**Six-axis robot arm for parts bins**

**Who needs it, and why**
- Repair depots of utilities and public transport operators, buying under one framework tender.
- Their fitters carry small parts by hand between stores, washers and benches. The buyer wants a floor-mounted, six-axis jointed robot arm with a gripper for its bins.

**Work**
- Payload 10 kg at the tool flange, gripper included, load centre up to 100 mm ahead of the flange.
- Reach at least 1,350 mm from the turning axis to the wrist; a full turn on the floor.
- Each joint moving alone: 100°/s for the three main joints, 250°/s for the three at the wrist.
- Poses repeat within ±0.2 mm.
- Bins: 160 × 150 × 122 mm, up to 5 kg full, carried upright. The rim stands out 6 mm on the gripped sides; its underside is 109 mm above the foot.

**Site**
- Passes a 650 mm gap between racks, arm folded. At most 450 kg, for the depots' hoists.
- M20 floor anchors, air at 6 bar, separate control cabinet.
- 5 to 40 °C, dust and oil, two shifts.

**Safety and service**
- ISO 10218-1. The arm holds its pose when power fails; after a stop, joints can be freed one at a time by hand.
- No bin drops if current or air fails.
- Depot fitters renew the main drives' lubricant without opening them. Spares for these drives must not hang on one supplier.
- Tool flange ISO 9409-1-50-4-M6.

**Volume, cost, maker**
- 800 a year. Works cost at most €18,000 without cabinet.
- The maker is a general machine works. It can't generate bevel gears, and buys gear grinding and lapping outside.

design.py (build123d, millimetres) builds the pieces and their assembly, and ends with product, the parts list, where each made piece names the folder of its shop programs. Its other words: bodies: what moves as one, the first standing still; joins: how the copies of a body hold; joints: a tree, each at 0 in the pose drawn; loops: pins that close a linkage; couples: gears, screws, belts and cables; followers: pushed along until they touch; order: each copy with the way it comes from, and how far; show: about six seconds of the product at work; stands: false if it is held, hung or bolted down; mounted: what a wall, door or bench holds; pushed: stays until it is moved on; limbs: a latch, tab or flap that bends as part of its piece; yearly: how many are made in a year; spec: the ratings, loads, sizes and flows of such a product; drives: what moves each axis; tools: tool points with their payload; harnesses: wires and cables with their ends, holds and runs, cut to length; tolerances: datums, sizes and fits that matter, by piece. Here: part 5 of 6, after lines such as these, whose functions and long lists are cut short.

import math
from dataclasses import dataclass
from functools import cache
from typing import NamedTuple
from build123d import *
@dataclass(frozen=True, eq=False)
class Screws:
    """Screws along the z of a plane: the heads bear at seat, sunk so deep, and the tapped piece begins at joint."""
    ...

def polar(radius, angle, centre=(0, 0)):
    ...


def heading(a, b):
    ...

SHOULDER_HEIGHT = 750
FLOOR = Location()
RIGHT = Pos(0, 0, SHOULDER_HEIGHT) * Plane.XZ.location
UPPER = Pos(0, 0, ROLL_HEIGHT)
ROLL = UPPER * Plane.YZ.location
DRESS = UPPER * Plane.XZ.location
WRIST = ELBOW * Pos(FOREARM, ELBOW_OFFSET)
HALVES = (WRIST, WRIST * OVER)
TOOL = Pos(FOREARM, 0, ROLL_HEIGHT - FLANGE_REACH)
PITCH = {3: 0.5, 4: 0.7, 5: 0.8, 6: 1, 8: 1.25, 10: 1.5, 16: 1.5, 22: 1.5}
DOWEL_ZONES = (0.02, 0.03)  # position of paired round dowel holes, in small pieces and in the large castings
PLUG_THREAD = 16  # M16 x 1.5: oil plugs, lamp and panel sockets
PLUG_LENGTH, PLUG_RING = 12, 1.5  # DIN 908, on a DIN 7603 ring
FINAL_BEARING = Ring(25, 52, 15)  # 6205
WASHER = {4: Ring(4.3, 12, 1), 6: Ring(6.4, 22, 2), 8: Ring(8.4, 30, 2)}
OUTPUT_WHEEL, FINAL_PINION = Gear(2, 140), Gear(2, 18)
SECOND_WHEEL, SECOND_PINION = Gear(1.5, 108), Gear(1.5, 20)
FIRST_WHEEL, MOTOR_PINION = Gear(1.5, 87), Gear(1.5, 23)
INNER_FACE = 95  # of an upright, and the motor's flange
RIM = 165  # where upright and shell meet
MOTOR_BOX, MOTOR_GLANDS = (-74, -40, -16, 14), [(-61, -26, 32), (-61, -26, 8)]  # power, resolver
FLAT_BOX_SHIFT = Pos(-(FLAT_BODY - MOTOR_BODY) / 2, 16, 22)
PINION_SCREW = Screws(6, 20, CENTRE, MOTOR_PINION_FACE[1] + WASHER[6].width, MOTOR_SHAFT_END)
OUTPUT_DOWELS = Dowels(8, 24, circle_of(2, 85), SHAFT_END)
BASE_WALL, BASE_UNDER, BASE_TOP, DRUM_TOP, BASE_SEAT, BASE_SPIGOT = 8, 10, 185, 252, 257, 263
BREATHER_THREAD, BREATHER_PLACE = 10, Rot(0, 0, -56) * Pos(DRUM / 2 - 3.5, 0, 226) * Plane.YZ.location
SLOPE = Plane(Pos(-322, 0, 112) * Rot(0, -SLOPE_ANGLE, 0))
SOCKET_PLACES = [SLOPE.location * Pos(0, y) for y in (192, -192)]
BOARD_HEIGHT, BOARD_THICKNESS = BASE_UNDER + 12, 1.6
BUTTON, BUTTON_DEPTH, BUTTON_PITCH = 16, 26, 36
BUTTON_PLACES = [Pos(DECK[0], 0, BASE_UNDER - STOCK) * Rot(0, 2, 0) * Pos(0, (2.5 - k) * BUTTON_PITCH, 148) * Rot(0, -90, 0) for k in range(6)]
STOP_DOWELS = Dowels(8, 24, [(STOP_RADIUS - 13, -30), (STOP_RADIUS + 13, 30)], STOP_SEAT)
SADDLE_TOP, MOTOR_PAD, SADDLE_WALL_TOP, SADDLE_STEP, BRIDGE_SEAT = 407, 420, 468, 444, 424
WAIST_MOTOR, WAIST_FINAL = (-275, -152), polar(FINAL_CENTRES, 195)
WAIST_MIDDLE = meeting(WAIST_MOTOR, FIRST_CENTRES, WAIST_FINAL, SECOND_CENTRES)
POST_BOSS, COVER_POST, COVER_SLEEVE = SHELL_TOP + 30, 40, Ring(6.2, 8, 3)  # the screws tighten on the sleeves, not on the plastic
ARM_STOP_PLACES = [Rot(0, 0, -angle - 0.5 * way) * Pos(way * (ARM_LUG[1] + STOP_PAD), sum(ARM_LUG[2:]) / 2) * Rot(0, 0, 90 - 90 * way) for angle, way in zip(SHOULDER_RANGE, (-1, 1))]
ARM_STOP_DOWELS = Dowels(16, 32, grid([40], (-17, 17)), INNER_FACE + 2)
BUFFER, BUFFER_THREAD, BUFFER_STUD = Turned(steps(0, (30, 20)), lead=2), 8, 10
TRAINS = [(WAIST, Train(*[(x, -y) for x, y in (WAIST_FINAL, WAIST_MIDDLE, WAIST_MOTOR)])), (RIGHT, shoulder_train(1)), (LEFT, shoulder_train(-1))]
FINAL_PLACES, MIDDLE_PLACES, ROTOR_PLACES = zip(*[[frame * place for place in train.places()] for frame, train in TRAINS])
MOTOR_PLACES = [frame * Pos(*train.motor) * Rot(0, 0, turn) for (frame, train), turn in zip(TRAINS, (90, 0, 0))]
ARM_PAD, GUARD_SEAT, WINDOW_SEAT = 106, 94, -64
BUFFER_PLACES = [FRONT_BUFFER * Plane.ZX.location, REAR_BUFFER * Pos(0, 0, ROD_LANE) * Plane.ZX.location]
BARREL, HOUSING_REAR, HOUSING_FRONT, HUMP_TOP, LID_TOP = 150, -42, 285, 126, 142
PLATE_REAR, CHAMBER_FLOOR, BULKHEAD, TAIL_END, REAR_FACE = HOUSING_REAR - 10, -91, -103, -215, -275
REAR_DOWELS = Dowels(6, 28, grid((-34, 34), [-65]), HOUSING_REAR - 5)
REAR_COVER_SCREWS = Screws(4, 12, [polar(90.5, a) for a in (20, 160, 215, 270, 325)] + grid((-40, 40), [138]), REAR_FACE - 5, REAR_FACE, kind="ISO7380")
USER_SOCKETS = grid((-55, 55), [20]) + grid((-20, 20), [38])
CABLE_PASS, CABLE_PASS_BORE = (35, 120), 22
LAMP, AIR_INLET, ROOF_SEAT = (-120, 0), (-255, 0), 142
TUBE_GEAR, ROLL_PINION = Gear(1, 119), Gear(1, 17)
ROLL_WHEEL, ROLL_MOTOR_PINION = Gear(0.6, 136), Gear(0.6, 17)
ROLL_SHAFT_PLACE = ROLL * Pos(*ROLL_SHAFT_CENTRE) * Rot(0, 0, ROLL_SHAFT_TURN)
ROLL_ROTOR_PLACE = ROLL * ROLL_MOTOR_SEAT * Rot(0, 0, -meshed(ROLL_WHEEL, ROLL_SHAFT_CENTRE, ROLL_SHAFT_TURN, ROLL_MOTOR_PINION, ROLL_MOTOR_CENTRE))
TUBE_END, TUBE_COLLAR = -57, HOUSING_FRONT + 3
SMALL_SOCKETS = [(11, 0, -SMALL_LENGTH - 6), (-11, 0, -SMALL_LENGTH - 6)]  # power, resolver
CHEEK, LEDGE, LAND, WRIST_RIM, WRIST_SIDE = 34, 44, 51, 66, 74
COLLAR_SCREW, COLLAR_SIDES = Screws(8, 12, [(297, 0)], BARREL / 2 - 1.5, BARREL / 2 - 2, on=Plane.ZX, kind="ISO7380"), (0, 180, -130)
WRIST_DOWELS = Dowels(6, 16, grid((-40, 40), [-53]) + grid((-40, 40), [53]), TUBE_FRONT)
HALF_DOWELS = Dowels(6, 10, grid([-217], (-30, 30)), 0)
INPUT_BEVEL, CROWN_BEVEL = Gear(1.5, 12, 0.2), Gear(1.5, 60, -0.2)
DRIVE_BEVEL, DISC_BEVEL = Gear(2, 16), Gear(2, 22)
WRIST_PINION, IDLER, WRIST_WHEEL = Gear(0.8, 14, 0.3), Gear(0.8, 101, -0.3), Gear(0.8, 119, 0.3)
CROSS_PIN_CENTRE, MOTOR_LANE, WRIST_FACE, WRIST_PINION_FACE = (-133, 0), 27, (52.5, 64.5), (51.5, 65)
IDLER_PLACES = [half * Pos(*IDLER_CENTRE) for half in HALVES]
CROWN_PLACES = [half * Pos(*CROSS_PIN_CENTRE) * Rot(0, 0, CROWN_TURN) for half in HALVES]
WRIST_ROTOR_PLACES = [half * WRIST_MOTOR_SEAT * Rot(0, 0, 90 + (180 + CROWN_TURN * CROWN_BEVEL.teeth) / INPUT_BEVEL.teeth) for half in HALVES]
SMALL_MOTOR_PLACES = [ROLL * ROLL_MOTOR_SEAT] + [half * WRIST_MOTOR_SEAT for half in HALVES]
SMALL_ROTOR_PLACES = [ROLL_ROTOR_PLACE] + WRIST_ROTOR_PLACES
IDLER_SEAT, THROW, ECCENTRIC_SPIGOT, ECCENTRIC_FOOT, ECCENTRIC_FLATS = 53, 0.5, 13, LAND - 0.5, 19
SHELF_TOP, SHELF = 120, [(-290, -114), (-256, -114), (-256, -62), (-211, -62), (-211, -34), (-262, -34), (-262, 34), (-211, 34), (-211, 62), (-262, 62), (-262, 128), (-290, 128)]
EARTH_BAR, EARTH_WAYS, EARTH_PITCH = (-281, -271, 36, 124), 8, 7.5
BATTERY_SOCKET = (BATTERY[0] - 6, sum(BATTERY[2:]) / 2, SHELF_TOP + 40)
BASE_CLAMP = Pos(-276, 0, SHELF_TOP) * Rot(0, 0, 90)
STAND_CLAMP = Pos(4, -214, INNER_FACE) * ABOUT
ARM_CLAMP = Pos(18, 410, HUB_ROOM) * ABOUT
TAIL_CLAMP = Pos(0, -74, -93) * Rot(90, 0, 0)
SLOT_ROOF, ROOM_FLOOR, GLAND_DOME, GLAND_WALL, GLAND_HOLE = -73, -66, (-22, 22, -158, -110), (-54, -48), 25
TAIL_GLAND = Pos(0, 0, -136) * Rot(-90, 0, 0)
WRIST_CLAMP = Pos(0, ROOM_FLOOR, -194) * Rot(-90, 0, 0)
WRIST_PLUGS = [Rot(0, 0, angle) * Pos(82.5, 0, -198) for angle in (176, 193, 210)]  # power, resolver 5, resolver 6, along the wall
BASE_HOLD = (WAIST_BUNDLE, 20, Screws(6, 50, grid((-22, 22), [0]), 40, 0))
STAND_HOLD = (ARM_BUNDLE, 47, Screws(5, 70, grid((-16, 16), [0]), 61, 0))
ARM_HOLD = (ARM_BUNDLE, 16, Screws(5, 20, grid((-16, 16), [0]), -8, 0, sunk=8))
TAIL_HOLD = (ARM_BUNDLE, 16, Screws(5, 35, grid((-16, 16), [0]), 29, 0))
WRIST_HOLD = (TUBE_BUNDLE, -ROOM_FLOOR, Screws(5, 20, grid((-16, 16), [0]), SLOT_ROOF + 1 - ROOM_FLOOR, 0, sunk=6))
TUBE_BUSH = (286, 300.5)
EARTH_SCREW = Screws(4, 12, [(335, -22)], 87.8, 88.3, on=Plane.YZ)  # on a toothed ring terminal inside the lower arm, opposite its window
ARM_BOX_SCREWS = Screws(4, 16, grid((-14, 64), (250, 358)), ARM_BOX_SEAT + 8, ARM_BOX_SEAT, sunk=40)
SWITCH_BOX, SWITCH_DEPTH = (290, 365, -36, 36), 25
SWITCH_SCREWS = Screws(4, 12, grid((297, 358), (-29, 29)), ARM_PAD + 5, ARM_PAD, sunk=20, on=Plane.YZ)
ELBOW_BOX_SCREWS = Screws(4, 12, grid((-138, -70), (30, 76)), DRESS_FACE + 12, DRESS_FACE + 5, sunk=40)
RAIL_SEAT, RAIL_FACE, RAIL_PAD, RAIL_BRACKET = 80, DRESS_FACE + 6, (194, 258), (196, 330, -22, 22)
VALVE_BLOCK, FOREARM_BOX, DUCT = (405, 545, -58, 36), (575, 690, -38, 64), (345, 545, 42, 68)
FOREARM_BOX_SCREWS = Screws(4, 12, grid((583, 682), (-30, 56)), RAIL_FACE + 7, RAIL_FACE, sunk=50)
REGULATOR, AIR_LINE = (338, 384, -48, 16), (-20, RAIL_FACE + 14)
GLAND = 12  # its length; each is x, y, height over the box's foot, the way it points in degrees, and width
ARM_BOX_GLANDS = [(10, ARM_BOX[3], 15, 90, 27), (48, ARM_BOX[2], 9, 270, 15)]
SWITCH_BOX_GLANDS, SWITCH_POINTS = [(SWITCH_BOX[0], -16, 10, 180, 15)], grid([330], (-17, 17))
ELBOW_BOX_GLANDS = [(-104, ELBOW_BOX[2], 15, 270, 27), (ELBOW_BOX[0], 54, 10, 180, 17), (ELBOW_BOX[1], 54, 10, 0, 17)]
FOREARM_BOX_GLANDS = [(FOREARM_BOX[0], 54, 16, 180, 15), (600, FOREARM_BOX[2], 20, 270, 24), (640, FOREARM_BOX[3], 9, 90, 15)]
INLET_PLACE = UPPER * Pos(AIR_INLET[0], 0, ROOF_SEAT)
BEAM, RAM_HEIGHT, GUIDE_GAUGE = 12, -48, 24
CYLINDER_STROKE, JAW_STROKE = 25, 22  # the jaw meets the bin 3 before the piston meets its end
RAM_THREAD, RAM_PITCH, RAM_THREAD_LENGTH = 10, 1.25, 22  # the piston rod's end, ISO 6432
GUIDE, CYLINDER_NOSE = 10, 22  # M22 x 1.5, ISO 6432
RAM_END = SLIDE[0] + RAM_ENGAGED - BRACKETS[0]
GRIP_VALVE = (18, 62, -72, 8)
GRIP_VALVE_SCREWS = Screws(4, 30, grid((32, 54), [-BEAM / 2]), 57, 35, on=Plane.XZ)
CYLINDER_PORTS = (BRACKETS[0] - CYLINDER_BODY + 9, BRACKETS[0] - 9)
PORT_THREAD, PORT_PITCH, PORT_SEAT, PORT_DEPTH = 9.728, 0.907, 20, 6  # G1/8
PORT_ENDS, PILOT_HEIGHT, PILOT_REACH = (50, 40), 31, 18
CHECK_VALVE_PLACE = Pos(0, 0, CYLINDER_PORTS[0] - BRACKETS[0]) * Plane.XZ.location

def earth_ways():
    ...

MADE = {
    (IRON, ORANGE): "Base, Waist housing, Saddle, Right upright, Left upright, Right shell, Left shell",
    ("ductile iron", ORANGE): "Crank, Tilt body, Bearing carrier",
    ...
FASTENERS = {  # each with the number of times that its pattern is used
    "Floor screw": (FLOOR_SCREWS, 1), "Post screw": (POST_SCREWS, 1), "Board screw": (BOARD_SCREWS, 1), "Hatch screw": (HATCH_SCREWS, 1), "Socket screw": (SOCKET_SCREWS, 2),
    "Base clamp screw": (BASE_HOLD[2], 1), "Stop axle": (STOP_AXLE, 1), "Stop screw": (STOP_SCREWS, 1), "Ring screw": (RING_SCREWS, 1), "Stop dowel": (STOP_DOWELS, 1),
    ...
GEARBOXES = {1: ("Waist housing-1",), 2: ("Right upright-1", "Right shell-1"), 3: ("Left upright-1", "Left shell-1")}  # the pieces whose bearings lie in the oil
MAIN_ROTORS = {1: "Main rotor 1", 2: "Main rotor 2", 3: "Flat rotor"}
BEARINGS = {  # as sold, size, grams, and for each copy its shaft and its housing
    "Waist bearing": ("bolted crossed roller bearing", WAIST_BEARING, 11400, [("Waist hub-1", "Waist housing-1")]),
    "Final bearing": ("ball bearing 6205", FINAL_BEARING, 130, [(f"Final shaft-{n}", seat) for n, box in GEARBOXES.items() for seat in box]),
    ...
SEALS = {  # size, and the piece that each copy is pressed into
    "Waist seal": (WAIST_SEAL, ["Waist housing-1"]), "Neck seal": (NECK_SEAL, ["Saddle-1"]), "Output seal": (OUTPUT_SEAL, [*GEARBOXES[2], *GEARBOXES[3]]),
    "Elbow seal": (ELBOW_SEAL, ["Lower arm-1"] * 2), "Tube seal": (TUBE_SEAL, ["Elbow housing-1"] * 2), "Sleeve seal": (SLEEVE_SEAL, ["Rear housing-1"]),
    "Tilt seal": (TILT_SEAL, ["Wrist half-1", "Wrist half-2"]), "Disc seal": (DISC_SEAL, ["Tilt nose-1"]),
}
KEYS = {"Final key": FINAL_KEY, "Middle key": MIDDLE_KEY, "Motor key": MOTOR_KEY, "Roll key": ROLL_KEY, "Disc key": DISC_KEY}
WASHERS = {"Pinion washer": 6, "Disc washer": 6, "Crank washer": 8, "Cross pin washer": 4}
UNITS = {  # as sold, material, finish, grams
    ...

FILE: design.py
    "Regulator": ("air pressure regulator G1/8 with gauge", "aluminium", "#2c2f30 paint", 180),
    "Grip valve": ("pneumatic solenoid valve 5/2 with spring return, 24 V 2 W, push-in ports and silencers", "aluminium", "#3f8570 paint", 130),
    "Duct": ("wiring duct 26 x 32", "PVC", "black plastic", 60),
    "Lamp": ("signal lamp 24 V 1 W, amber, M16", "PC", "#e0a010 plastic", 25),
    "Air inlet": ("push-in elbow for 7 and 6 mm hose, on a blind M16 stud", "brass", "#4a4c50 paint", 60),
    "Coiled hose": ("coiled PA air hose 7 x 5", "PA12", "#b8322c plastic", 80),
    "Bin": ("storage bin 160 x 150 x 122, with rim and ribs", "PP", "#2a62b8 plastic", 190),
}


def where(frame, x=0, y=0, z=0):
    return list((frame * Pos(x, y, z)).position)


def thread(d, start, end, male=True, pitch=None, on=FLOOR):
    return {"male": male, "d": d, "pitch": pitch or PITCH[d], "from": where(on, z=start), "to": where(on, z=end)}


EXTRAS = {
    "Main rotor": {"threads": PINION_SCREW.threads()},
    "Flat rotor": {"threads": PINION_SCREW.threads()},
    "Cylinder": {"threads": [thread(CYLINDER_NOSE, 0, 22), thread(PORT_THREAD, PORT_SEAT, PORT_SEAT - PORT_DEPTH - 1, False, PORT_PITCH, CHECK_VALVE_PLACE)]},
    "Check valve": {"threads": [thread(PORT_THREAD, 0, -PORT_DEPTH, pitch=PORT_PITCH)]},
    "Piston rod": {"threads": [thread(RAM_THREAD, RAM_END - RAM_THREAD_LENGTH, RAM_END, pitch=RAM_PITCH)]},
    "Oil plug": {"threads": [thread(PLUG_THREAD, 0, PLUG_RING - PLUG_LENGTH)]},
    "Vent plug": {"threads": [thread(PLUG_THREAD, 0, PLUG_RING - PLUG_LENGTH)]},
    "Cover post": {"threads": [thread(6, 0, -8), thread(6, COVER_POST, COVER_POST - 14, False)]},
    "Board post": {"threads": [thread(3, BASE_UNDER, BOARD_HEIGHT, False)]},
    "Buffer": {"threads": [thread(BUFFER_THREAD, 0, -BUFFER_STUD)]},
    "Release button": {"threads": [thread(BUTTON, 0, -15, pitch=1)]},
    "Button nut": {"threads": [thread(BUTTON, -BASE_WALL, -BASE_WALL - 3, False, 1)]},
    "User socket": {"threads": [thread(PLUG_THREAD, 0, -10)]},
    "Lamp": {"threads": [thread(PLUG_THREAD, 0, -14)]},
    "Air inlet": {"threads": [thread(PLUG_THREAD, 0, -7)]},
    "Selector": {"threads": [thread(PLUG_THREAD, 0, -8)]},
    "Switch box": {"threads": Screws(PLUG_THREAD, 8, SWITCH_POINTS, ARM_PAD + SWITCH_DEPTH + 1, ARM_PAD + SWITCH_DEPTH).threads()},
    "Arm clamp": {"threads": ARM_HOLD[2].threads()},
    "Wrist clamp": {"threads": WRIST_HOLD[2].threads()},
    "Breather": {"threads": [thread(BREATHER_THREAD, 1, -BASE_WALL)]},
    "Bin": {"prop": True},
}


def piece_list():
    pieces = {name: {"folder": name.lower().replace(" ", "_"), "material": material, "finish": finish} for (material, finish), names in MADE.items() for name in names.split(", ")}
    for name, (kind, _) in FASTENERS.items():
        if isinstance(kind, Screws):
            pieces[name] = {"bought": f"{kind.kind} M{kind.d}x{kind.length}"}
        elif kind.sprung:
            pieces[name] = {"bought": f"roll pin ISO 8750, {kind.d} x {kind.length}", "material": "steel C67S", "finish": "blackened steel"}
        else:
            pieces[name] = {"bought": f"ISO2338 {kind.d}x{kind.length}"}
    for name, (sold, size, grams, _) in BEARINGS.items():
        outer = round(grams * (0.5 if "crossed" in sold else 0.28 if "taper" in sold else 0.38))
        for ring, mass in (("inner", grams - outer), ("outer", outer)):
            pieces[f"{name} {ring}"] = {"bought": "{}, {} x {} x {}".format(sold, *size), "material": "bearing steel 100Cr6", "grams": mass,
                                        "finish": "blackened steel" if "crossed" in sold else "ground steel"}
    for name, (size, _) in SEALS.items():
        pieces[name] = {"bought": "rotary shaft seal {} x {} x {}, type A, nbr".format(*size), "material": "rubber", "finish": "black rubber"}
    for name, key in KEYS.items():
        pieces[name] = {"bought": f"parallel key DIN 6885 A {key.width} x {key.height} x {key.length}", "material": "steel C45", "finish": "steel"}
    for name, d in WASHERS.items():
        pieces[name] = {"bought": "large washer {} x {} x {}".format(*WASHER[d]), "material": "steel", "finish": "zinc steel"}
    pieces["Piston nut"] = {"bought": f"ISO4035 M{RAM_THREAD}x{RAM_PITCH}"}
    for name, unit in UNITS.items():
        pieces[name] = dict(zip(("bought", "material", "finish", "grams"), unit)) | EXTRAS.get(name, {})
    return pieces


def copies(text):
    """The copies in "Pin 2, Plug 1..3, Cover": a bare name is all of a fastener's copies, or a piece's only one; a bearing's name is both of its rings."""
    found = []
    for entry in text.split(", "):
        name, _, span = entry.rpartition(" ") if entry[-1].isdigit() else (entry, "", "")
        count = len(FASTENERS[name][0].points) * FASTENERS[name][1] if name in FASTENERS else 1
        ends = [int(n) for n in span.split("..")] if span else [1, count]
        kinds = [f"{name} inner", f"{name} outer"] if name in BEARINGS else [name]
        found += [entry] if entry[0] == "@" else [f"{kind}-{n}" for n in range(ends[0], ends[-1] + 1) for kind in kinds]
    return found


def share(name, n):
    """The fasteners of the nth use of a pattern."""
    count = len(FASTENERS[name][0].points)
    return f"{name} {count * (n - 1) + 1}..{count * n}"


def body_list():
    """Bearing rings and seals go with the piece that they are pressed on or into."""
    texts = {
        "base": "Base, Waist hub",
        "stop pin": "Stop pin",
        "stand": "Waist housing, Ring screw, Stop peg, Waist scale, Shoulder scale, Front plate, Front screw, Saddle, Saddle screw, Saddle dowel, Oil plug 1..3, Vent plug 1..3, Cable bridge, "
                 "Waist bush, Bridge screw, Waist motor, Main motor, Flat motor, Motor ring 1..3, Motor screw, Right upright, Left upright, Foot screw, Foot dowel, Preload shim 1..2, Right shell, Left shell, Shell screw, "
                 "Shell dowel, Cover post 1..6, Right cover, Left cover, Right trim, Left trim, Cover sleeve 1..6, Cover screw, Arm stop 1..2, Stop pad 1..2, Arm stop dowel, Arm stop screw, "
                 "Stand clamp, Stand clamp screw, Bearing carrier, Carrier screw",
        "lower arm": f"Lower arm, Output wheel 1, {share('Output screw', 1)}, {share('Output dowel', 1)}, Window plate, Window screw, Rating plate 1..2, Cable guard, Guard screw, "
                     "Buffer 1..2, Index pin 2..3, Earth screw, Arm clamp, Arm clamp screw, Arm box, Arm box screw, Switch box, Switch box screw, Selector 1..2",
        "crank": f"Crank, Output wheel 2, {share('Output screw', 2)}, {share('Output dowel', 2)}, Crank pin, Crank washer, Crank screw",
        "link rod": "Rod tube, Rod eye 1..2",
        "upper arm": "Elbow housing, Elbow pin 1..2, Elbow shim 1..2, Elbow screw, Motor lid, Lid screw, Gear plate, Small motor 1, Small motor screw 1..4, Rear housing, Rear screw, Rear dowel, Tail pin, "
                     "Elbow scale, Roll vernier, Roll needle, Tail spacer, Tail sleeve, Tail screw, Tail clamp, Tail clamp screw, Tail grommet, Wrist clamp, Wrist clamp screw, "
                     "Rear cover, Rear cover screw, User socket 1..4, Short spacer 1..2, Elbow plate, Elbow plate screw, Elbow box, "
                     "Rail bracket, Rail bracket screw, Valve rail, Rail screw, Regulator, Valve block, Forearm box, Fitting screw, Duct, Duct screw, Lamp, Air inlet, Coiled hose",
        "forearm": "Arm tube, Wear ring, Cable liner, Collar screw, Tube bush, Tube shim, Roll scale, Tube gear, Tube gear screw, Tube gear dowel, Wrist half 1..2, Half screw, Half dowel, Wrist screw, Wrist dowel, Wrist cover 1..2, "
                   "Wrist cover screw, Cover end screw, Grease screw, Filler screw, Wrist cover dowel, Tilt scale, Small motor 2..3, Small motor screw 5..12, Cross pin 1..2, Cross pin washer 1..2, Cross pin screw, Sector plate 1..2, "
                   "Crown shim 1..2, Crown spacer 1..2, Sector screw, Counter support 1..2, Support screw, Push screw, Pull screw, Eccentric 1..2, Support dowel, Eccentric screw",
        "tilt body": "Tilt body, Wrist wheel 1, Rim screw, Drive pin 1..2, Tilt shaft, Thrust washer, Tilt nose, Nose shim, Nose screw, Neck screw, Disc scale",
        "tool disc": "Tool disc, Disc spacer, Disc key, Disc bevel, Disc washer, Disc screw, Centring ring, Tool dowel, Gripper beam, Tool screw, Head plate, Pillar 1..4, Head screw, Palm plate, "
                     "Palm screw, Cylinder bracket, End bracket, Bracket screw, Guide rod 1..2, Cylinder, Check valve, Fixed finger, Finger pad 2, Finger screw, Grip valve, Grip valve screw, Bin",
        "jaw": "Jaw slide, Guide bush 1..4, Piston rod, Piston nut, Moving finger, Finger pad 1, Jaw screw",
        "roll shaft": "Roll shaft, Roll wheel, Roll key",
        "rotor 4": "Small rotor 1, Roll pinion, Pinion pin 1",
        "drive bevel": "Drive bevel, Needle bearing 1..2, Drive pin 3..4, Wrist wheel 2, Drive screw",
    }
    for n in GEARBOXES:
        texts[f"final shaft {n}"] = f"Final shaft {n}, Second wheel {n}, Final key {n}"
        texts[f"middle shaft {n}"] = f"Middle shaft {n}, First wheel {n}, Middle key {n}"
        texts[f"rotor {n}"] = f"{MAIN_ROTORS[n]}, Motor pinion {n}, Motor key {n}, Pinion washer {n}, Pinion screw {n}"
    for n in (1, 2):
        texts[f"idler {n + 4}"] = f"Idler {n}"
        texts[f"crown {n + 4}"] = f"Crown bevel {n}, Wrist pinion {n}, Pinion flange {n}, Flange pin {n}, {share('Crown screw', n)}"
        texts[f"rotor {n + 4}"] = f"Small rotor {n + 1}, Input bevel {n}, Pinion pin {n + 1}"
    bodies = {name: copies(text) for name, text in texts.items()}
    for ring, host in pressed_rings():
        next(body for body in bodies.values() if host in body).append(ring)
    return bodies


def pressed_rings():
    # Outer rings are tight only in the rod, the idlers and the crown bevels, and elsewhere sit H7 against a shoulder; the tail pin slides into its ring and clamps it
    rings = [(f"{name} {ring}-{n}", host) for name, (*_, hosts) in BEARINGS.items() for n, pair in enumerate(hosts, 1) for ring, host in zip(("inner", "outer"), pair)]
    return rings + [(f"{name}-{n}", host) for name, (_, hosts) in SEALS.items() for n, host in enumerate(hosts, 1)]


def join_list():
    # Dowels and the stop axle are m6 in H7 with retaining compound, the second wheels, the tube's rings and the disc bevel are shrunk on, and the coiled hose sits in a push-in collet
    pressed = {
        "Stop block-1": "Stop axle", "Crank-1": "Crank pin", "Tilt body-1": "Tilt shaft, Drive pin 1..2", "Drive bevel-1": "Needle bearing 1..2, Drive pin 3..4",
        "Wrist half-1": "Cross pin 1, Half dowel, Wrist cover dowel 1..2, Support dowel 1", "Wrist half-2": "Cross pin 2, Wrist cover dowel 3..4, Support dowel 2",
        "Roll pinion-1": "Pinion pin 1", "Input bevel-1": "Pinion pin 2", "Input bevel-2": "Pinion pin 3", "Wrist wheel-1": "Drive pin 1..2", "Wrist wheel-2": "Drive pin 3..4",
        **{f"Small rotor-{n}": f"Pinion pin {n}" for n in (1, 2, 3)}, **{f"Final shaft-{n}": f"Second wheel {n}" for n in GEARBOXES},
        "Jaw slide-1": "Guide bush 1..4", "Arm tube-1": "Tube bush, Tube gear dowel, Wear ring", "Tube gear-1": "Tube gear dowel", "Waist hub-1": "Wheel dowel, Waist wheel", "Waist wheel-1": "Wheel dowel",
        "Air inlet-1": "Coiled hose", "Waist housing-1": "Saddle dowel, Stop peg", "Right upright-1": "Shell dowel 1..2, Arm stop dowel",
        "Left upright-1": "Shell dowel 3..4", "Tool disc-1": "Disc bevel, Tool dowel", "Base-1": "Stop dowel, Index pin 1", "Lower arm-1": "Index pin 2..3",
        "Rear housing-1": "Roll needle", **{f"Wrist pinion-{n}": f"Pinion flange {n}, Flange pin {n}" for n in (1, 2)}, **{f"Pinion flange-{n}": f"Flange pin {n}" for n in (1, 2)},
    }
    glued = {"Rating plate-1": "Lower arm-1", "Roll scale-1": "Arm tube-1", "Tilt scale-1": "Wrist half-2", "Disc scale-1": "Tilt nose-1", "Right trim-1": "Right cover-1", "Left trim-1": "Left cover-1",
             "Finger pad-1": "Moving finger-1", "Finger pad-2": "Fixed finger-1", "Rating plate-2": "Lower arm-1", "Stop pad-1": "Arm stop-1", "Stop pad-2": "Arm stop-2",
             "Waist scale-1": "Waist bearing outer-1", "Shoulder scale-1": "Right upright-1", "Elbow scale-1": "Elbow housing-1", "Roll vernier-1": "Elbow housing-1", "Cable liner-1": "Tube gear-1"}
    return ([[ring, host, "press"] for ring, host in pressed_rings()] + [[copy, host, "press"] for host, text in pressed.items() for copy in copies(text)]
            + [[copy, host, "glue"] for copy, host in glued.items()] + [[eye, "Rod tube-1", "weld"] for eye in copies("Rod eye 1..2")])


def tolerance_list():
    """Dowels that stand close together have round holes in both pieces, reamed in one set-up or jig to a close position."""
    close, usual = DOWEL_ZONES
    sides = [  # the dowels, the piece, the side of the joint on which it lies, their frame in it, and the zone
        (STOP_DOWELS, "Base", -1, FLOOR, usual), (STOP_DOWELS, "Stop block", 1, FLOOR, close), (OUTPUT_DOWELS, "Output wheel", 1, FLOOR, close), (OUTPUT_DOWELS, "Crank", -1, FLOOR, close),
        (ARM_STOP_DOWELS, "Arm stop", -1, FLOOR, close), *((ARM_STOP_DOWELS, "Right upright", 1, place, usual) for place in ARM_STOP_PLACES),
        (REAR_DOWELS, "Elbow housing", 1, Plane.YZ.location, close), (REAR_DOWELS, "Gear plate", 0, FLOOR, close), (REAR_DOWELS, "Rear housing", -1, FLOOR, close),
        (WRIST_DOWELS, "Arm tube", -1, FLOOR, close), (WRIST_DOWELS, "Wrist half", 1, WRIST.inverse() * ROLL, close), (HALF_DOWELS, "Wrist half", 1, FLOOR, close)]
    stated = {}
    for dowels, name, side, frame, zone in sides:
        holes = [[round(c, 2) for c in where(frame, *point, dowels.joint + side * dowels.length / 3)] for point in dowels.points]
        holes = [at for at in holes if name != "Wrist half" or at[2] > 0]  # each half takes two of the tube's four
        stated.setdefault(name, {"features": []})["features"] += [{"at": at, "d": dowels.d, "position": zone} for at in holes]
    return stated


UP, DOWN, AHEAD, BEHIND, TO_LEFT, TO_RIGHT = [0, 0, 1], [0, 0, -1], [1, 0, 0], [-1, 0, 0], [0, 1, 0], [0, -1, 0]
OUTWARD, INWARD = {1: TO_RIGHT, 2: TO_LEFT}, {1: TO_LEFT, 2: TO_RIGHT}


def hinge(name, on, moves, at, axis, **more):
    return {"name": name, "type": "hinge", "on": on, "moves": moves, "at": at, "axis": axis, **more}


def gear_stages():
    """Each geared shaft: its body, what carries it, its place and axis, the joint that turns it, the ratio, and the two gears."""
    ratio = lambda wheel, pinion: -wheel.teeth / pinion.teeth
    stages = []
    for n, axis, drive, way, wheel in ((1, UP, "axis 1", -1, "Waist wheel-1"), (2, TO_LEFT, "axis 2", 1, "Output wheel-1"), (3, TO_LEFT, "crank", 1, "Output wheel-2")):
        stages += [
            (f"final shaft {n}", "stand", where(FINAL_PLACES[n - 1], z=RIM), axis, drive, way * ratio(OUTPUT_WHEEL, FINAL_PINION), f"Final shaft-{n}", wheel),
            (f"middle shaft {n}", "stand", where(MIDDLE_PLACES[n - 1], z=RIM), axis, f"final shaft {n}", ratio(SECOND_WHEEL, SECOND_PINION), f"Middle shaft-{n}", f"Second wheel-{n}"),
            (f"rotor {n}", "stand", where(ROTOR_PLACES[n - 1], z=INNER_FACE), axis, f"middle shaft {n}", ratio(FIRST_WHEEL, MOTOR_PINION), f"Motor pinion-{n}", f"First wheel-{n}")]
    stages += [
        ("roll shaft", "upper arm", where(ROLL_SHAFT_PLACE, z=TUBE_END), AHEAD, "axis 4", ratio(TUBE_GEAR, ROLL_PINION), "Roll shaft-1", "Tube gear-1"),
        ("rotor 4", "upper arm", where(ROLL_ROTOR_PLACE), AHEAD, "roll shaft", ratio(ROLL_WHEEL, ROLL_MOTOR_PINION), "Roll pinion-1", "Roll wheel-1"),
        ("drive bevel", "tilt body", where(HALVES[1], z=CHEEK), TO_LEFT, "axis 6", ratio(DISC_BEVEL, DRIVE_BEVEL), "Drive bevel-1", "Disc bevel-1")]
    for n, drive, way in ((1, "axis 5", 1), (2, "drive bevel", -1)):
        stages += [
            (f"idler {n + 4}", "forearm", where(IDLER_PLACES[n - 1], z=IDLER_SEAT), TO_LEFT, drive, ratio(WRIST_WHEEL, IDLER), f"Idler-{n}", f"Wrist wheel-{n}"),
            (f"crown {n + 4}", "forearm", where(CROWN_PLACES[n - 1], z=MOTOR_LANE), TO_LEFT, f"idler {n + 4}", ratio(IDLER, WRIST_PINION), f"Wrist pinion-{n}", f"Idler-{n}"),
            (f"rotor {n + 4}", "forearm", where(WRIST_ROTOR_PLACES[n - 1]), AHEAD, f"crown {n + 4}", way * ratio(CROWN_BEVEL, INPUT_BEVEL), f"Input bevel-{n}", f"Crown bevel-{n}")]
    return stages


def put(text, side=None, travel=0):
    return {"put": copies(text)} | ({"from": side, "travel": travel} if side else {})


def stack(side, travel, *texts):
    return [put(text, side, travel) for text in texts]


def swung_in(text, frame, lift, *shifts):
    """A gear that passes its neighbours off its axis. From its place outward: along the frame's z by lift, aside by each (distance, angle), and away."""
    moves = [(0, 0, lift), *(polar(*shift) for shift in shifts), (0, 0, 200)]
    return {"put": copies(text), "path": [pointing(frame, *move) for move in moves]}


def group(name, first, *steps_after):
    return {"group": name, "steps": [put(first), *steps_after]}


def assembly_order():
    order = []
    for n, out, motor in ((1, DOWN, "Waist motor"), (2, TO_RIGHT, "Main motor"), (3, TO_LEFT, "Flat motor")):
        keyed, back = lambda places: list(places[n - 1].x_axis.direction), [-c for c in out]
        # Both bearings are pressed on at the bench, with the shaft's other end on the anvil; their outer rings then slide into the seats
        bearings = lambda shaft: [put(f"{shaft} bearing {2 * n - 2}" if n > 1 else f"Top {shaft.lower()} bearing", back, 40), put(f"{shaft} bearing {2 * n - 1}", out, 40)]
        order += [
            group(f"final {n}", f"Final shaft {n}", put(f"Final key {n}", keyed(FINAL_PLACES), 30), put(f"Second wheel {n}", out, 60), *bearings("Final")),
            group(f"middle {n}", f"Middle shaft {n}", put(f"Middle key {n}", keyed(MIDDLE_PLACES), 30), put(f"First wheel {n}", back, 60), *bearings("Middle")),
            group(f"motor {n}", f"{motor}, {MAIN_ROTORS[n]}", put(f"Motor key {n}", keyed(ROTOR_PLACES), 90), *stack(out, 60, f"Motor pinion {n}", f"Pinion washer {n}", f"Pinion screw {n}"))]
    for n, pinion in ((1, "Roll pinion"), (2, "@input 5"), (3, "@input 6")):
        place = SMALL_ROTOR_PLACES[n - 1]
        if n > 1:
            order.append(group(pinion[1:], f"Input bevel {n - 1}", put(f"Input bearing {n - 1}", BEHIND, 50)))
        order.append(group(f"motor {n + 3}", f"Small motor {n}, Small rotor {n}", put(pinion, list(place.z_axis.direction), 40), put(f"Pinion pin {n}", list(place.x_axis.direction), 50)))
    for n, hand in ((1, "Right"), (2, "Left")):
        out, back, a, b = OUTWARD[n], INWARD[n], 2 * n - 1, 2 * n
        frame, train = TRAINS[n]
        shafts = [swung_in(f"@final {n + 1}", frame, FINAL_BEARING.width + 1, (5, heading((0, 0), train.final)), (14, heading(train.final, train.middle))),
                  swung_in(f"@middle {n + 1}", frame, 20, ((63, 68)[n - 1], 0))]
        order += [
            group(f"gearbox {n + 1}", f"{hand} upright", *stack(out, 170, f"Output bearing {a}", f"Output wheel {n}"), *shafts, *stack(
                out, 170, f"Output bearing {b}", f"Preload shim {n}", share("Shell dowel", n), f"{hand} shell", share("Shell screw", n), f"Output seal {b}",
                f"Oil plug {n}, Vent plug {n + 1}", f"Cover post {3 * n - 2}..{3 * n}"), *stack(back, 200, f"Output seal {a}", share("Output dowel", n), f"Motor ring {n + 1}", f"@motor {n + 1}", share("Motor screw", n + 1),
                *(("Arm stop dowel", "Arm stop 1..2", "Arm stop screw", "Stop pad 1..2", "Stand clamp", "Stand clamp screw") if n == 1 else ()))),
            group(f"cover {n}", f"{hand} cover", put(f"{hand} trim", back, 30)),
            group(f"crown {n}", f"Crown bevel {n}", put(f"Crown bearing {a}", back, 30), *stack(out, 30, f"Crown spacer {n}", f"Crown bearing {b}")),
            group(f"pinion {n}", f"Wrist pinion {n}", put(f"Pinion flange {n}", back, 30), put(f"Flange pin {n}", pointing(CROWN_PLACES[n - 1], x=1), 40)),
            group(f"idler {n}", f"Idler {n}", put(f"Idler bearing {n}", back, 30), put(f"Eccentric {n}", out, 30)),
            group(f"sector {n}", f"Counter support {n}", *stack(pointing(HALVES[n - 1], y=1), 30, f"Push screw {n}", f"Pull screw {n}"), put(f"Sector plate {n}", pointing(HALVES[n - 1], y=-1), 30)),
            group(f"half {n}", f"Wrist half {n}", put(f"Cross pin {n}", out, 80), *stack(back, 60, f"Tilt bearing {n}", f"Tilt seal {n}"))]
    wrist_gears = lambda n: [
        put(share("Half screw", n), OUTWARD[n], 90), *stack(BEHIND, 160, f"@motor {n + 4}", share("Small motor screw", n + 1)), *stack(
            OUTWARD[n], 90, f"Crown shim {n}", f"@crown {n}", f"Cross pin washer {n}", f"Cross pin screw {n}", f"@pinion {n}", share("Crown screw", n), f"Support dowel {n}", f"@sector {n}", share("Sector screw", n),
            share("Support screw", n), f"@idler {n}", f"Eccentric screw {n}", share("Drive pin", n), f"Wrist wheel {n}",
            *(["Rim screw"], ["Drive screw", "Thrust washer"])[n - 1], f"Pinion bearing {n}", f"Shaft end bearing {n}", share("Wrist cover dowel", n), f"Wrist cover {n}", share("Wrist cover screw", n),
            share("Cover end screw", n), f"Grease screw {n}"), put(f"Filler screw {n}", pointing(HALVES[n - 1], y=1), 30)]
    return order + [
        group("floor", "Floor plate", put("Board post 1..12", UP, 30), put("Post screw", DOWN, 30), *stack(UP, 30, "Measuring board", "Brake board", "Board screw")),
        group("shelf", "Cable shelf", *stack(UP, 30, "Earth bar", "Earth bar screw")),
        group("stop", "Stop block", put("Stop pin", UP, 40), put("Stop axle", AHEAD, 50)),
        group("foot", "Base", put("Release button 1..6", pointing(BUTTON_PLACES[0], z=1), 40),
              {"put": copies("Button nut 1..6"), "path": [pointing(BUTTON_PLACES[0], z=-30), [0, 0, -200]]}, *stack(DOWN, 220, "@shelf", "Shelf screw", "@floor", "Floor screw"),
              *stack(list(SLOPE.z_dir), 180, "Power socket, Signal socket", "Socket screw"),
              *stack(UP, 170, "Base clamp", "Base clamp screw", "Backup battery", "Battery screw", "Stop dowel", "@stop", "Stop screw", "Index pin 1"), put("Breather", pointing(BREATHER_PLACE, z=1), 40)),
        group("tub", "Waist housing", *stack(DOWN, 70, "Waist bearing", "Ring screw", "Stop peg", "Oil plug 3"), put("Waist seal", UP, 110)),
        group("saddle", "Saddle", put("Neck seal", DOWN, 30)),
        group("bridge", "Cable bridge", put("Waist bush", UP, 30)),
        group("crank", "Crank", put("Crank pin", TO_RIGHT, 70)),
        group("rod", "Rod tube", put("Rod eye 1", DOWN, 30), put("Rod eye 2", UP, 30), *stack(TO_RIGHT, 40, "Rod bearing 1", "Rod bearing 2"), put("@crank", TO_LEFT, 50),
              *stack(TO_RIGHT, 40, "Crank washer", "Crank screw")),
        group("lower arm", "Lower arm", *stack(TO_RIGHT, 80, "Elbow bearing 1", "Elbow shim 1", "Elbow seal 1", "Index pin 2..3"), *stack(TO_LEFT, 80, "Elbow bearing 2", "Elbow shim 2", "Elbow seal 2"),
              *[put(f"Buffer {n}", pointing(RIGHT * place, z=1), 120) for n, place in enumerate(BUFFER_PLACES, 1)]),
        group("carrier", "Bearing carrier", put("Support bearing", TO_RIGHT, 40)),
        group("tube", "Arm tube", *stack(BEHIND, 380, "Wear ring", "Tube seal 2", "Tube bearing"), *[put(f"Collar screw {n}", pointing(ROLL * Rot(0, 0, side), y=1), 30) for n, side in enumerate(COLLAR_SIDES, 1)]),
        group("gear plate", "Gear plate", *stack(AHEAD, 160, "@motor 4", share("Small motor screw", 1)), put("Roll bearing 1", BEHIND, 60)),
        group("roll shaft", "Roll shaft", put("Roll key", list(ROLL_SHAFT_PLACE.x_axis.direction), 30), *stack(BEHIND, 40, "Roll wheel", "Roll bearing 2")),
        group("rear housing", "Rear housing", put("Sleeve seal, Roll needle", AHEAD, 70), put("Wrist clamp", BEHIND, 120),
              *stack(DOWN, 120, "Wrist clamp screw", "Tail clamp", "Tail clamp screw"), *stack(UP, 40, "Lamp", "Air inlet")),
        group("upper arm", "Elbow housing", put("@tube", AHEAD, 380),
              *stack(BEHIND, 260, "Rear bearing", "Tube shim", "Tube seal 1", "Rear dowel", "@gear plate", "Tube gear dowel", "Tube gear", "Tube gear screw", "Cable liner", "@roll shaft", "@rear housing", "Rear screw"),
              put("Tube bush", AHEAD, 380), put("Roll scale, Roll vernier", TO_LEFT, 50)),
        group("nose", "Tilt nose", *stack(DOWN, 90, "Disc bearing 2", "Disc seal", "Tool disc"), *stack(UP, 60, "Disc spacer", "Disc bearing 1"), put("Disc key", AHEAD, 40),
              *stack(UP, 40, "Disc bevel", "Disc washer", "Disc screw"), put("Disc scale", AHEAD, 40)),
        group("drive bevel", "Drive bevel", put("Needle bearing 1", TO_RIGHT, 30), put("Needle bearing 2", TO_LEFT, 30)),
        group("wrist", "Tilt body", put("Tilt shaft", TO_LEFT, 150), put("Neck screw", AHEAD, 30), *stack(DOWN, 80, "Nose shim", "@nose", "Nose screw"), put("@drive bevel", TO_LEFT, 150), put("@half 1", TO_RIGHT, 90),
              *stack(TO_LEFT, 90, "Half dowel", "@half 2"), *wrist_gears(1), *wrist_gears(2), put("Tilt scale", AHEAD, 30), put("Wrist dowel", BEHIND, 150)),
        group("rear cover", "Rear cover", put("User socket 1..4", BEHIND, 30)),
        group("jaw", "Jaw slide", put("Guide bush 1, Guide bush 3", BEHIND, 30), *stack(AHEAD, 30, "Guide bush 2, Guide bush 4", "Moving finger", "Jaw screw", "Finger pad 1")),
        group("beam", "Gripper beam", put("Cylinder bracket", DOWN, 30), put(share("Bracket screw", 1), UP, 40)),
        put("@foot"),
        *stack(UP, 200, "@tub", "Waist hub", "Sealing washer 1..12", "Hub screw", "@middle 1"),
        swung_in("@final 1", FLOOR, 22, (55, heading(WAIST_MIDDLE, WAIST_FINAL))), put("Wheel dowel", UP, 200),
        swung_in("Waist wheel", FLOOR, 17.5, (5, heading(WAIST_FINAL, (0, 0))), (6.5, 0)),
        *stack(UP, 200, "Wheel screw", "Saddle dowel", "@saddle", "Saddle screw", "Vent plug 1", "Motor ring 1", "@motor 1", share("Motor screw", 1), "@bridge", "Bridge screw"),
        *stack(TO_RIGHT, 350, share("Foot dowel", 1), "@gearbox 2", share("Foot screw", 1)),
        put("@lower arm", TO_LEFT, 300), put(share("Output screw", 1), TO_RIGHT, 200),
        {"put": ["@rod"], "path": [[0, -34, 0], [-400, 0, 0]]},
        *stack(TO_LEFT, 350, "@carrier", share("Foot dowel", 2), "@gearbox 3", share("Foot screw", 2), share("Output screw", 2)),
        *[{"put": copies(f"Carrier screw {pair}"), "path": [[0, -24, 0], [out, 0, 0]]} for pair, out in (("1..2", -300), ("3..4", 300))],
        put("@upper arm", UP, 200),
        *stack(TO_LEFT, 250, "Elbow pin 2", share("Elbow screw", 2), "Tail spacer", "Tail pin"), *stack(TO_RIGHT, 250, "Elbow pin 1", share("Elbow screw", 1), "Tail sleeve", "Tail screw"),
        {"put": ["Arm clamp-1"], "path": [[0, 77.5, 0], [0, 0, -50], [-300, 0, 0]]}, put("Arm clamp screw", TO_RIGHT, 60), put("Earth screw", BEHIND, 300),  # through the window, with the harness
        {"put": ["Tail grommet-1"], "path": [[0, 0, 20], [0, 45, 0], [-200, 0, 0]]},  # round the harness, once its plugs have passed the hole
        put("@wrist", AHEAD, 160), *[{"put": copies(f"Wrist screw {pair}"), "path": [[-35, 0, 0], [0, out, 0]]} for pair, out in (("1..2", -80), ("3..4", 80))],
        *stack(UP, 60, "Motor lid", "Lid screw", "Hatch", "Hatch screw"), *stack(BEHIND, 60, "@rear cover", "Rear cover screw", "Window plate", "Window screw", "Rating plate 2"),
        *stack(AHEAD, 150, "Cable guard", "Guard screw", "Rating plate 1", "Front plate", "Front screw", "Switch box", "Switch box screw", "Selector 1..2"),
        put("Waist scale", TO_RIGHT, 150), put("Shoulder scale", UP, 30), put("Elbow scale", DOWN, 30),
        *stack(TO_LEFT, 120, "@cover 2", "Cover sleeve 4..6", share("Cover screw", 2)),
        *stack(TO_RIGHT, 200, "@cover 1", "Cover sleeve 1..3", share("Cover screw", 1), "Arm box", "Arm box screw", "Short spacer 1..2", "Elbow plate", "Elbow plate screw", "Elbow box", "Rail bracket",
               "Rail bracket screw", "Valve rail", "Rail screw", "Regulator", "Valve block", "Forearm box", "Fitting screw", "Duct", "Duct screw"),
        put("Coiled hose", UP, 40),
        *stack(DOWN, 150, "Centring ring", "Tool dowel", "@beam", "Tool screw"), put("Cylinder, Piston rod", BEHIND, 220), *stack(AHEAD, 380, "Piston nut", "@jaw", "Guide rod 1..2", "End bracket"),
        put("Pillar 1..4", DOWN, 150), *stack(UP, 200, share("Bracket screw", 2), "Head plate", "Head screw"),
        *stack(DOWN, 150, "Check valve", "Palm plate", "Palm screw"), *stack(AHEAD, 40, "Fixed finger", "Finger screw"), put("Finger pad 2", BEHIND, 30),
        *stack(TO_RIGHT, 80, "Grip valve", "Grip valve screw"),
        {"put": ["Bin-1"], "path": [[-JAW_STROKE / 2, 0, 0], [0, 0, -80]], "aside": {copy: [-JAW_STROKE, 0, 0] for copy in body_list()["jaw"]}}]


# ---------------------------------------------------------------- Wiring; inside the robot
# The cabinet holds the transformer, a fuse for each rail, the six drives and the two stop channels, which cut the drives and RELEASE.
# Power socket: three phases from each drive, 300 V, 4.2 A (7 A peak) for axes 1 and 2, 2.8 A for axis 3 and 1.1 A (2.5 A peak) for axes 4 to 6, as twisted triples to the motors;
#   +24VB, 4 A, and RELEASE, 24 V 3 A, to the brake board, and from there a pair to each brake and each release button; LAMP, 24 V 0.05 A, to the motors-on lamp;
#   its leading PE contact to the base's earth bar, and from there to the lower arm and to each motor, which earths the casting that it is screwed to.
# Signal socket: +24V, 0.3 A, and RS-485 to the measuring board, which makes +5V and +3V3 and has four twisted pairs to each motor's resolver and thermistor,
#   in a screen that is earthed at the board; the board charges the 7.2 V backup battery with 60 mA, and runs on it when the 24 V is off;
#   +24VU, 1 A, and the user's signals to the sockets in the rear cover, and from the first of them to the boxes, switches and valves on the arms.
# Air, 6 bar: coiled hose, inlet, regulator, valve block, forearm box, gripper loop, grip valve, check valve, cylinder.
# Without current the grip valve keeps the jaw shut, and without air the check valve.
# Every wire that lies beside the phases is insulated for 600 V. Single wires lie loose only in closed rooms: base, lower arm, wiring room and tube,
# where each twists by itself through axes 1 and 4. Between these they are in a closed sleeve. Motors 5 and 6 have a harness of their own, which is plugged in under the rear cover.

LINK_NETS, BRAKE_NETS, BATTERY_NETS = ["+24V", "GND", "A", "B", "SCREEN"], ["+24VB", "RELEASE", "0VB", "0VB"], ["PACK", "GND"]
USER_NETS = [["+24VU", "0VU", "GRIP", "AIR", "MODE", "HAND"], ["CS1", "CS2", "CS3"], ["CS4", "CS5", "CS6"], ["CS7", "CS8", "CS9"]]
ROBOT_WIRE = "PTFE flex 600 V"
RESOLVER_CABLE = ("4x2x0.08 screened torsion robot cable, 600 V", 4)
PHASES = [(f"0.75 mm2 {ROBOT_WIRE}", amps) for amps in (4.2, 4.2, 2.8)] + [(f"AWG22 {ROBOT_WIRE}", 1.1)] * 3
BRAKE_CURRENTS = [0.75] * 3 + [0.25] * 3
CORE_COLOURS = ["white", "brown", "green", "yellow", "grey", "pink", "blue", "red"]


def resolver_nets(n):
    """Axes 1 to 3 share one exciter, and axes 4 to 6 the other."""
    return [f"{winding}_{side}" for winding in (f"EXC{(n + 2) // 3}", f"SIN{n}", f"COS{n}") for side in "AB"] + [f"PTC{n}", "GND", "SCREEN"]


def pointing(frame, x=0, y=0, z=0):
    return list((frame * Pos(x, y, z)).position - frame.position)


def end(copy, by, frame, at, out):
    return {"on": copy, "by": by, "at": where(frame, *at), "out": pointing(frame, *out)}


def contacts(n, pins):
    place = SOCKET_PLACES[n - 1]
    spot = lambda pin: (39, 0) if pin == "PE" else (7 * ((pin - 1) // 4 - 4.5), 6 * ((pin - 1) % 4 - 1.5))
    spread = {str(pin): where(place, *spot(pin), -14) for pin in pins}
    return {"on": ("Power socket-1", "Signal socket-1")[n - 1], "by": "ferrule", "at": [sum(c) / len(pins) for c in zip(*spread.values())], "out": pointing(place, z=-1), "pins": spread,
            "keyed": "male and female inserts, coding pins"}


def gland(copy, frame, screws, x, y, height, way, _):
    return end(copy, "lead", frame * screws.frame * Pos(x, y, screws.joint + height) * Rot(0, 0, way), [GLAND], [1]) | {"fitted_in_place": True}


def clamped(copy, frame, hold):
    return {"by": copy, "at": where(frame, z=hold[1]), "along": pointing(frame, y=1)}


def cable(kind, d, start, finish, nets, amps, first_pin=1):
    return {"kind": kind, "d": d, "from": start, "to": finish, "cores": [[net, str(first_pin + k), str(1 + k), "black" if net == "SCREEN" else CORE_COLOURS[k], amps] for k, net in enumerate(nets)]}


def hose(d, start, finish):
    return {"kind": f"black PU hose {d}x{d - 1.5 if d < 6 else d - 2}", "d": d, "from": start, "to": finish}


def covered(cover, *via):
    return {"via": list(via), "cover": cover}

def motor_ends(n):
    # A main motor's terminals lie inside its connection box; the wires end at the glands
    place = (MOTOR_PLACES + SMALL_MOTOR_PLACES)[n - 1] * (FLAT_BOX_SHIFT if n == 3 else FLOOR)
    mouths, out, plugs = (MOTOR_GLANDS, TO_RIGHT, ("spring", "spring")) if n <= 3 else (SMALL_SOCKETS, DOWN, ("Micro-Fit 2x3", "Micro-Fit 2x5"))
    words = {"row": pointing(place, x=1), "keyed": "numbered sleeves"} | ({"fitted_in_place": True} if n <= 4 else {}) | ({"pitch": 1.2} if n <= 3 else {})
    return {f"{name} {n}": end(MOTORS[n - 1], by, place, mouth, out) | words for name, by, mouth in zip(("motor", "resolver"), plugs, mouths)}


def motor_wires(n):
    """Net, wire and current for each of a motor's six pins."""
    (wire, amps), brake = PHASES[n - 1], BRAKE_CURRENTS[n - 1]
    return [*((f"{phase}{n}", f"{wire} {colour}", amps) for phase, colour in zip("UVW", ("brown", "black", "grey"))),
            ("PE", f"{wire} green-yellow", 0), (f"BRAKE{n}", f"AWG22 {ROBOT_WIRE} red", brake), ("0VB", f"AWG22 {ROBOT_WIRE} blue", brake)]


def wrist_plugs(out):
    """One side of the three plug pairs in the wiring room."""
    plugs = {"wrist power": "Micro-Fit 2x6", "feedback 5": "Micro-Fit 2x5", "feedback 6": "Micro-Fit 2x5"}
    return {name: end("Rear housing-1", by, ROLL * place, (0, 0, 0), out) | {"row": pointing(ROLL * place, y=-1), "keyed": "numbered sleeves"}
            for (name, by), place in zip(plugs.items(), WRIST_PLUGS)}


def wrist_harness():
    # It is fed in from the tube's mouth, rear plugs first, while the upper arm lies on the bench. One spare turn in the tube's cone lets the motors' plugs come 100 out of the mouth
    spare_turn = lambda first: [where(ROLL, *polar(radius, first + 90 * k), 340 + 21 * k) for k, radius in enumerate((28, 50, 52, 50, 46, 32))]
    plugs = {name: plug | {"mates": f"Robot.{name}"} for name, plug in wrist_plugs(DOWN).items()}
    return {
        "name": "Wrist", "after": "Rear screw-1", "ends": plugs | motor_ends(5) | motor_ends(6),
        "wires": [[net, f"wrist power.{6 * (n - 5) + pin}", f"motor {n}.{pin}", *wire] for n in (5, 6) for pin, (net, *wire) in enumerate(motor_wires(n), 1)],
        "cables": [cable(*RESOLVER_CABLE, f"feedback {n}", f"resolver {n}", resolver_nets(n), 0.02) for n in (5, 6)],
        "holds": {"clamp": clamped("Wrist clamp-1", ROLL * WRIST_CLAMP, WRIST_HOLD),
                  "tube": {"by": "Tube bush-1", "at": where(ROLL, z=TUBE_BUSH[0] + 10), "along": AHEAD, "after": "Tube bush-1"}},
        "runs": [*[[name, length, "clamp"] for name, length in zip(plugs, (115, 125, 125))],
                 ["clamp", 490, "tube"],
                 *[covered("sleeve", "tube", 430, *spare_turn(first), f"motor {n}") for n, first in ((5, 90), (6, 270))],
                 *[["tube", 430, *spare_turn(first), f"resolver {n}"] for n, first in ((5, 120), (6, 300))]],
    }


def robot_harness():
    user_pins = [(net, f"user {n}.{pin}") for n, nets in enumerate(USER_NETS, 1) for pin, net in enumerate(nets, 1)]
    earth_pins = {str(n): [EARTH_BAR[0], y, SHELF_TOP + 5] for n, (_, y) in enumerate(earth_ways(), 1)}
    ends = {"power": contacts(1, [*(pin for pin in range(1, 27) if pin % 4), "PE"]), "signals": contacts(2, range(1, len(user_pins) + 1)), "brakes": {"board": "Brake board-1", "ref": "J2"},
            "lamp": end("Lamp-1", "solder", UPPER, (*LAMP, ROOF_SEAT - 14), DOWN) | {"row": TO_LEFT, "pitch": 6},
            "earth": end("Earth bar-1", "ferrule", FLOOR, (EARTH_BAR[0], sum(EARTH_BAR[2:]) / 2, SHELF_TOP + 5), BEHIND) | {"pins": earth_pins},
            "arm earth": end("Earth screw-1", "ring M4", RIGHT * EARTH_SCREW.frame, (*EARTH_SCREW.points[0], EARTH_SCREW.joint), TO_LEFT) | {"row": BEHIND}}
    wires = [["LAMP", "power.25", "lamp.1", f"AWG26 {ROBOT_WIRE} orange", 0.05], ["0VL", "power.26", "lamp.2", f"AWG26 {ROBOT_WIRE} blue", 0.05],
             ["PE", "power.PE", "earth.8", "2.5 mm2 green-yellow", 0], ["PE", "earth.7", "arm earth.1", f"0.75 mm2 {ROBOT_WIRE} green-yellow", 0]]
    wires += [[net, f"signals.{k}", pin, f"AWG26 {ROBOT_WIRE} violet", 1 if "V" in net else 0.3] for k, (net, pin) in enumerate(user_pins, 1)]
    for n, point in enumerate(USER_SOCKETS, 1):
        ends[f"user {n}"] = end(f"User socket-{n}", "solder", ROLL, (*point, REAR_COVER_SCREWS.seat + 10), UP) | {"row": TO_LEFT, "pitch": 2}
    for n in range(1, 7):
        ends |= (motor_ends(n) if n <= 4 else wrist_plugs(UP)) | {f"input {n}": {"board": "Measuring board-1", "ref": f"J{n}", "keyed": "numbered sleeves"}}
        sources = [*(f"power.{4 * n - 4 + pin}" for pin in (1, 2, 3)), f"earth.{n}", f"brakes.{n}", f"brakes.{n + 6}"]
        wires += [[net, source, f"motor {n}.{pin}" if n <= 4 else f"wrist power.{6 * (n - 5) + pin}", *wire] for pin, (source, (net, *wire)) in enumerate(zip(sources, motor_wires(n)), 1)]
    return {
        "name": "Robot", "after": "Earth screw-1", "ends": ends, "wires": wires,
        "cables": [cable(*RESOLVER_CABLE, f"input {n}", f"resolver {n}" if n <= 4 else f"feedback {n}", resolver_nets(n), 0.02) for n in range(1, 7)],
        "holds": {
            "base fork": {"at": [-313, 0, 140], "along": AHEAD},
            "base": clamped("Base clamp-1", BASE_CLAMP, BASE_HOLD),
            "waist": {"by": "Waist bush-1", "at": [0, 0, BRIDGE_SEAT + 2.5], "along": UP},
            "stand": clamped("Stand clamp-1", RIGHT * STAND_CLAMP, STAND_HOLD),
            "arm": clamped("Arm clamp-1", RIGHT * ARM_CLAMP, ARM_HOLD),
            "tail": clamped("Tail clamp-1", ROLL * TAIL_CLAMP, TAIL_HOLD),
            "gland": {"by": "Tail grommet-1", "at": where(ROLL * TAIL_GLAND, z=sum(GLAND_WALL) / 2), "along": UP, "after": "Tail grommet-1"},
            "socket fork": {"at": [-190, 48, 1610], "along": UP},
            "rear fork": {"at": [-190, 35, 1690], "along": [0.7, 0, 0.7]},
            "roll fork": {"at": [70, 33, 1700], "along": AHEAD},
        },
        "runs": [
            covered("tape", "power", 295, [-315, 155, 58], [-365, 90, 105], [-355, 25, 135], "base fork"),
            covered("tape", "signals", 250, [-310, -150, 70], [-345, -60, 120], "base fork"),
            covered("tape", "brakes", 130, "base fork"),
            ["earth", 130, [-335, 60, 130], "base fork"],
            *[[f"input {n}", length, "base fork"] for n, length in enumerate((175, 155, 145, 135, 130, 125), 1)],
            covered("tape", "base fork", 37, "base"),
            ["base", 695, [-215, 0, 125], [-150, 0, 55], [-75, 0, 30], [-12, 0, 75], [0, 0, 150], [0, 0, 290], "waist"],
            covered("sleeve", "waist", 315, [-25, -20, 460], [-80, -40, 432], [-170, -75, 455], "motor 1"),
            ["waist", 335, [-20, -30, 468], [-80, -55, 440], [-170, -75, 475], "resolver 1"],
            covered("sleeve", "waist", 130, "motor 2"),
            ["waist", 125, "resolver 2"],
            covered("sleeve", "waist", 98, "motor 3"),
            ["waist", 82, "resolver 3"],
            covered("sleeve", "waist", 130, "stand"),
            covered("sleeve", "stand", 670, [-10, -45, SHOULDER_HEIGHT], [30, -10, 950], "arm"),
            ["arm", 145, "arm earth"],
            covered("sleeve", "arm", 445, [40, -5, 1330], [15, 0, 1450], "tail"),
            covered("sleeve", "tail", 66, "gland"),
            *[["gland", length, name] for name, length in zip(wrist_plugs(UP), (130, 120, 115))],
            covered("tape", "gland", 115, [-150, 32, 1568], "socket fork", 85, "rear fork"),
            ["rear fork", 95, "lamp"],
            covered("tape", "rear fork", 275, where(ROLL, *CABLE_PASS, BULKHEAD), where(ROLL, *CABLE_PASS, HOUSING_REAR), "roll fork"),
            ["roll fork", 115, [125, 15, 1695], "motor 4"],
            ["roll fork", 255, [110, 40, 1695], [150, 5, 1690], "resolver 4"],
            *[covered("sleeve", "socket fork", length, f"user {n}") for n, length in enumerate((155, 92, 122, 102), 1)],
        ],
    }


def release_harness():
    buttons = {f"button {n}": end(f"Release button-{n}", "lead", place, (0, 0, -BUTTON_DEPTH), DOWN) for n, place in enumerate(BUTTON_PLACES, 1)}
    return {
        "name": "Brake release", "after": "Floor screw-1", "ends": buttons | {"board": {"board": "Brake board-1", "ref": "J3", "fitted_in_place": True}},
        "holds": {"fork": {"at": [-345, 96, 90], "along": DOWN}},
        "runs": [*[[name, length, "fork"] for name, length in zip(buttons, (85, 100, 120, 155, 190, 230))], covered("tape", "fork", 60, "board")],
        "wires": [[net, f"board.{2 * n - 2 + pin}", f"button {n}.{pin}", f"AWG26 {ROBOT_WIRE} {colour}", 0.01]
                  for n in range(1, 7) for pin, net, colour in ((1, f"PRESS{n}", "white"), (2, "0VB", "blue"))],
    }


def lead(name, start, finish, length, points, *cables, **dress):
    """A harness of one run, from a to b."""
    return {"name": name, "ends": {"a": start, "b": finish}, "runs": [{"via": ["a", length, *points, "b"], **dress}], "cables": list(cables)}


def harnesses():
    arm_top, arm_bottom = [gland("Arm box-1", RIGHT, ARM_BOX_SCREWS, *entry) for entry in ARM_BOX_GLANDS]
    elbow_bottom, elbow_rear, elbow_front = [gland("Elbow box-1", DRESS, ELBOW_BOX_SCREWS, *entry) for entry in ELBOW_BOX_GLANDS]
    forearm_rear, forearm_bottom, forearm_top = [gland("Forearm box-1", DRESS, FOREARM_BOX_SCREWS, *entry) for entry in FOREARM_BOX_GLANDS]
    switches = gland("Switch box-1", RIGHT, SWITCH_SCREWS, *SWITCH_BOX_GLANDS[0])
    valve_middle = (GRIP_VALVE_SCREWS.joint + GRIP_VALVE_SCREWS.seat) / -2
    ports = list(zip(("Check valve-1", "Cylinder-1"), CYLINDER_PORTS))
    control = lambda d, *nets: cable(f"{len(nets)}x0.25 robot cable", d, "a", "b", nets, 0.3)
    return [
        robot_harness(),
        wrist_harness(),
        release_harness(),
        lead("Battery lead", end("Backup battery-1", "Micro-Fit 2x1", FLOOR, BATTERY_SOCKET, BEHIND), {"board": "Measuring board-1", "ref": "J8"}, 170, [],
             cable("2x0.25 cable", 3.5, "a", "b", BATTERY_NETS, 0.1)) | {"after": "Tail screw-1"},
        lead("Brake supply", contacts(1, range(37, 41)), {"board": "Brake board-1", "ref": "J1"}, 220, [[-290, 150, 55], [-335, 90, 75]],
             cable("4x0.5 cable", 5.8, "a", "b", BRAKE_NETS, sum(BRAKE_CURRENTS), 37)) | {"after": "Tail screw-1"},
        lead("Link", contacts(2, range(36, 41)), {"board": "Measuring board-1", "ref": "J7"}, 285, [[-240, -185, 45], [-215, -130, 75], [-255, -100, 90]],
             cable("2x2x0.25 screened cable", 5, "a", "b", LINK_NETS, 0.3, 36)) | {"after": "Tail screw-1"},
        lead("Elbow loop", end("User socket-1", "M12 8", ROLL, (*USER_SOCKETS[0], REAR_COVER_SCREWS.seat - 14), DOWN) | {"exit": DOWN}, elbow_rear, 400,
             [[-320, -70, 1530], [-335, -125, 1560], [-270, -120, 1640]], control(6.5, *USER_NETS[0])),
        lead("Arm conduit", elbow_bottom, arm_top, 570, [[-55, -125, 1525], [30, -125, 1450], [52, -112, 1330]], control(7.5, "+24VU", "MODE", "HAND"), cover="dark grey conduit 17"),
        lead("Switch loop", arm_bottom, switches, 205, [[58, -84, 955], [98, -74, 945], [114, -35, 955]], control(5, "+24VU", "MODE", "HAND"), cover="grey conduit 7"),
        lead("Forearm feed", elbow_front, forearm_rear, 995,
             [[-10, -110, 1590], [85, -100, 1490], [70, -92, 1365], [100, -92, 1338], [264, -92, 1459], [310, -121, 1610], [350, -121, 1640], [535, -121, 1639]],
             control(5, "0VU", "GRIP", "AIR")),
        {"name": "Air feed", "cables": [hose(6, "a", "b")],
         "ends": {"a": end("Air inlet-1", "fitting", INLET_PLACE, (0, 24, 13), TO_LEFT), "b": end("Regulator-1", "fitting", DRESS, (REGULATOR[0] - GLAND, *AIR_LINE), BEHIND)},
         "holds": {"side": {"by": "tape", "on": "Elbow housing-1", "at": where(UPPER, 60, 69.5, 80), "along": AHEAD},
                   "nose": {"by": "tape", "on": "Elbow housing-1", "at": where(UPPER, 255, 78.2), "along": DOWN}},
         "runs": [["a", 390, [-235, 85, 1730], [-100, 85, 1680], "side", 245, "nose", 325, [258, 0, 1500], [275, -112, 1530], "b"]]},
        lead("Valve lead", forearm_top, end("Valve block-1", "lead", DRESS, (VALVE_BLOCK[1] - 26, VALVE_BLOCK[3] - 4, RAIL_FACE + 38), TO_LEFT), 180,
             [[590, -135, 1685]], control(4.5, "0VU", "AIR")),
        lead("Gripper loop", forearm_bottom, end("Grip valve-1", "lead", TOOL, (GRIP_VALVE[0] - 34, valve_middle, GRIP_VALVE[3] - 16), BEHIND), 1050,
             [[575, -130, 1390], [568, -130, 1270], [596, -130, 1210], [630, -128, 1283], [660, -118, 1420], [740, -90, 1490]],  # it hangs some 100 low, to last the wrist's whole ranges
             control(4.5, "0VU", "GRIP"), hose(6, "a", "b"), cover="dark grey conduit 12"),  # the hose goes on from the coil to the valve's supply port
        *[lead(f"Cylinder hose {n}", end("Grip valve-1", "fitting", TOOL, (GRIP_VALVE[1] - 15 * n, valve_middle, GRIP_VALVE[2]), DOWN),
               end(copy, "fitting", TOOL, (port, 0, RAM_HEIGHT - PORT_ENDS[n - 1]), DOWN), 380 - 100 * n, [where(TOOL, -50, -25, 14 * n - 138)], hose(4, "a", "b"))
          for n, (copy, port) in enumerate(ports, 1)],
        lead("Pilot hose", *(end(copy, "fitting", TOOL, (port, PILOT_REACH, RAM_HEIGHT - PILOT_HEIGHT), TO_LEFT) for copy, port in ports), 125, [], hose(4, "a", "b")),
    ]


AXES = [f"axis {n}" for n in range(1, 7)]
# N m rated, N m peak, degrees a second. The trains also bear their brakes' whole torque, in an emergency stop: on axis 3 that is 715 N m,
# or 9 kN on rod bearings that bear 44, and on axis 6 it is 76 N m, or 740 MPa at the roots of the disc's case-hardened bevels.
RATINGS = [(500, 600, 115), (720, 1100, 115), (400, 500, 115), (32, 55, 280), (24, 50, 300), (16, 25, 300)]
MOTORS, ROTORS = copies("Waist motor, Main motor, Flat motor, Small motor 1..3"), copies("Main rotor 1..2, Flat rotor, Small rotor 1..3")
WORK_CYCLE = [((0, -18, 18, 0, 0, 0, 0), 1), ((-100, 10, 10, 0, -20, -90, 0), 1.6), ((-100, 38, 8, 0, -46, -90, 0), 0.8), ((-100, 38, 8, 0, -46, -90, -JAW_STROKE), 0.3),
              ((-100, 38, 8, 0, -46, -90, 0), 0.3), ((-30, -10, -15, 60, -30, 90, 0), 1.5), ((0, 0, 0, 0, 0, 0, 0), 1.2)]  # the axes and the jaw, seconds
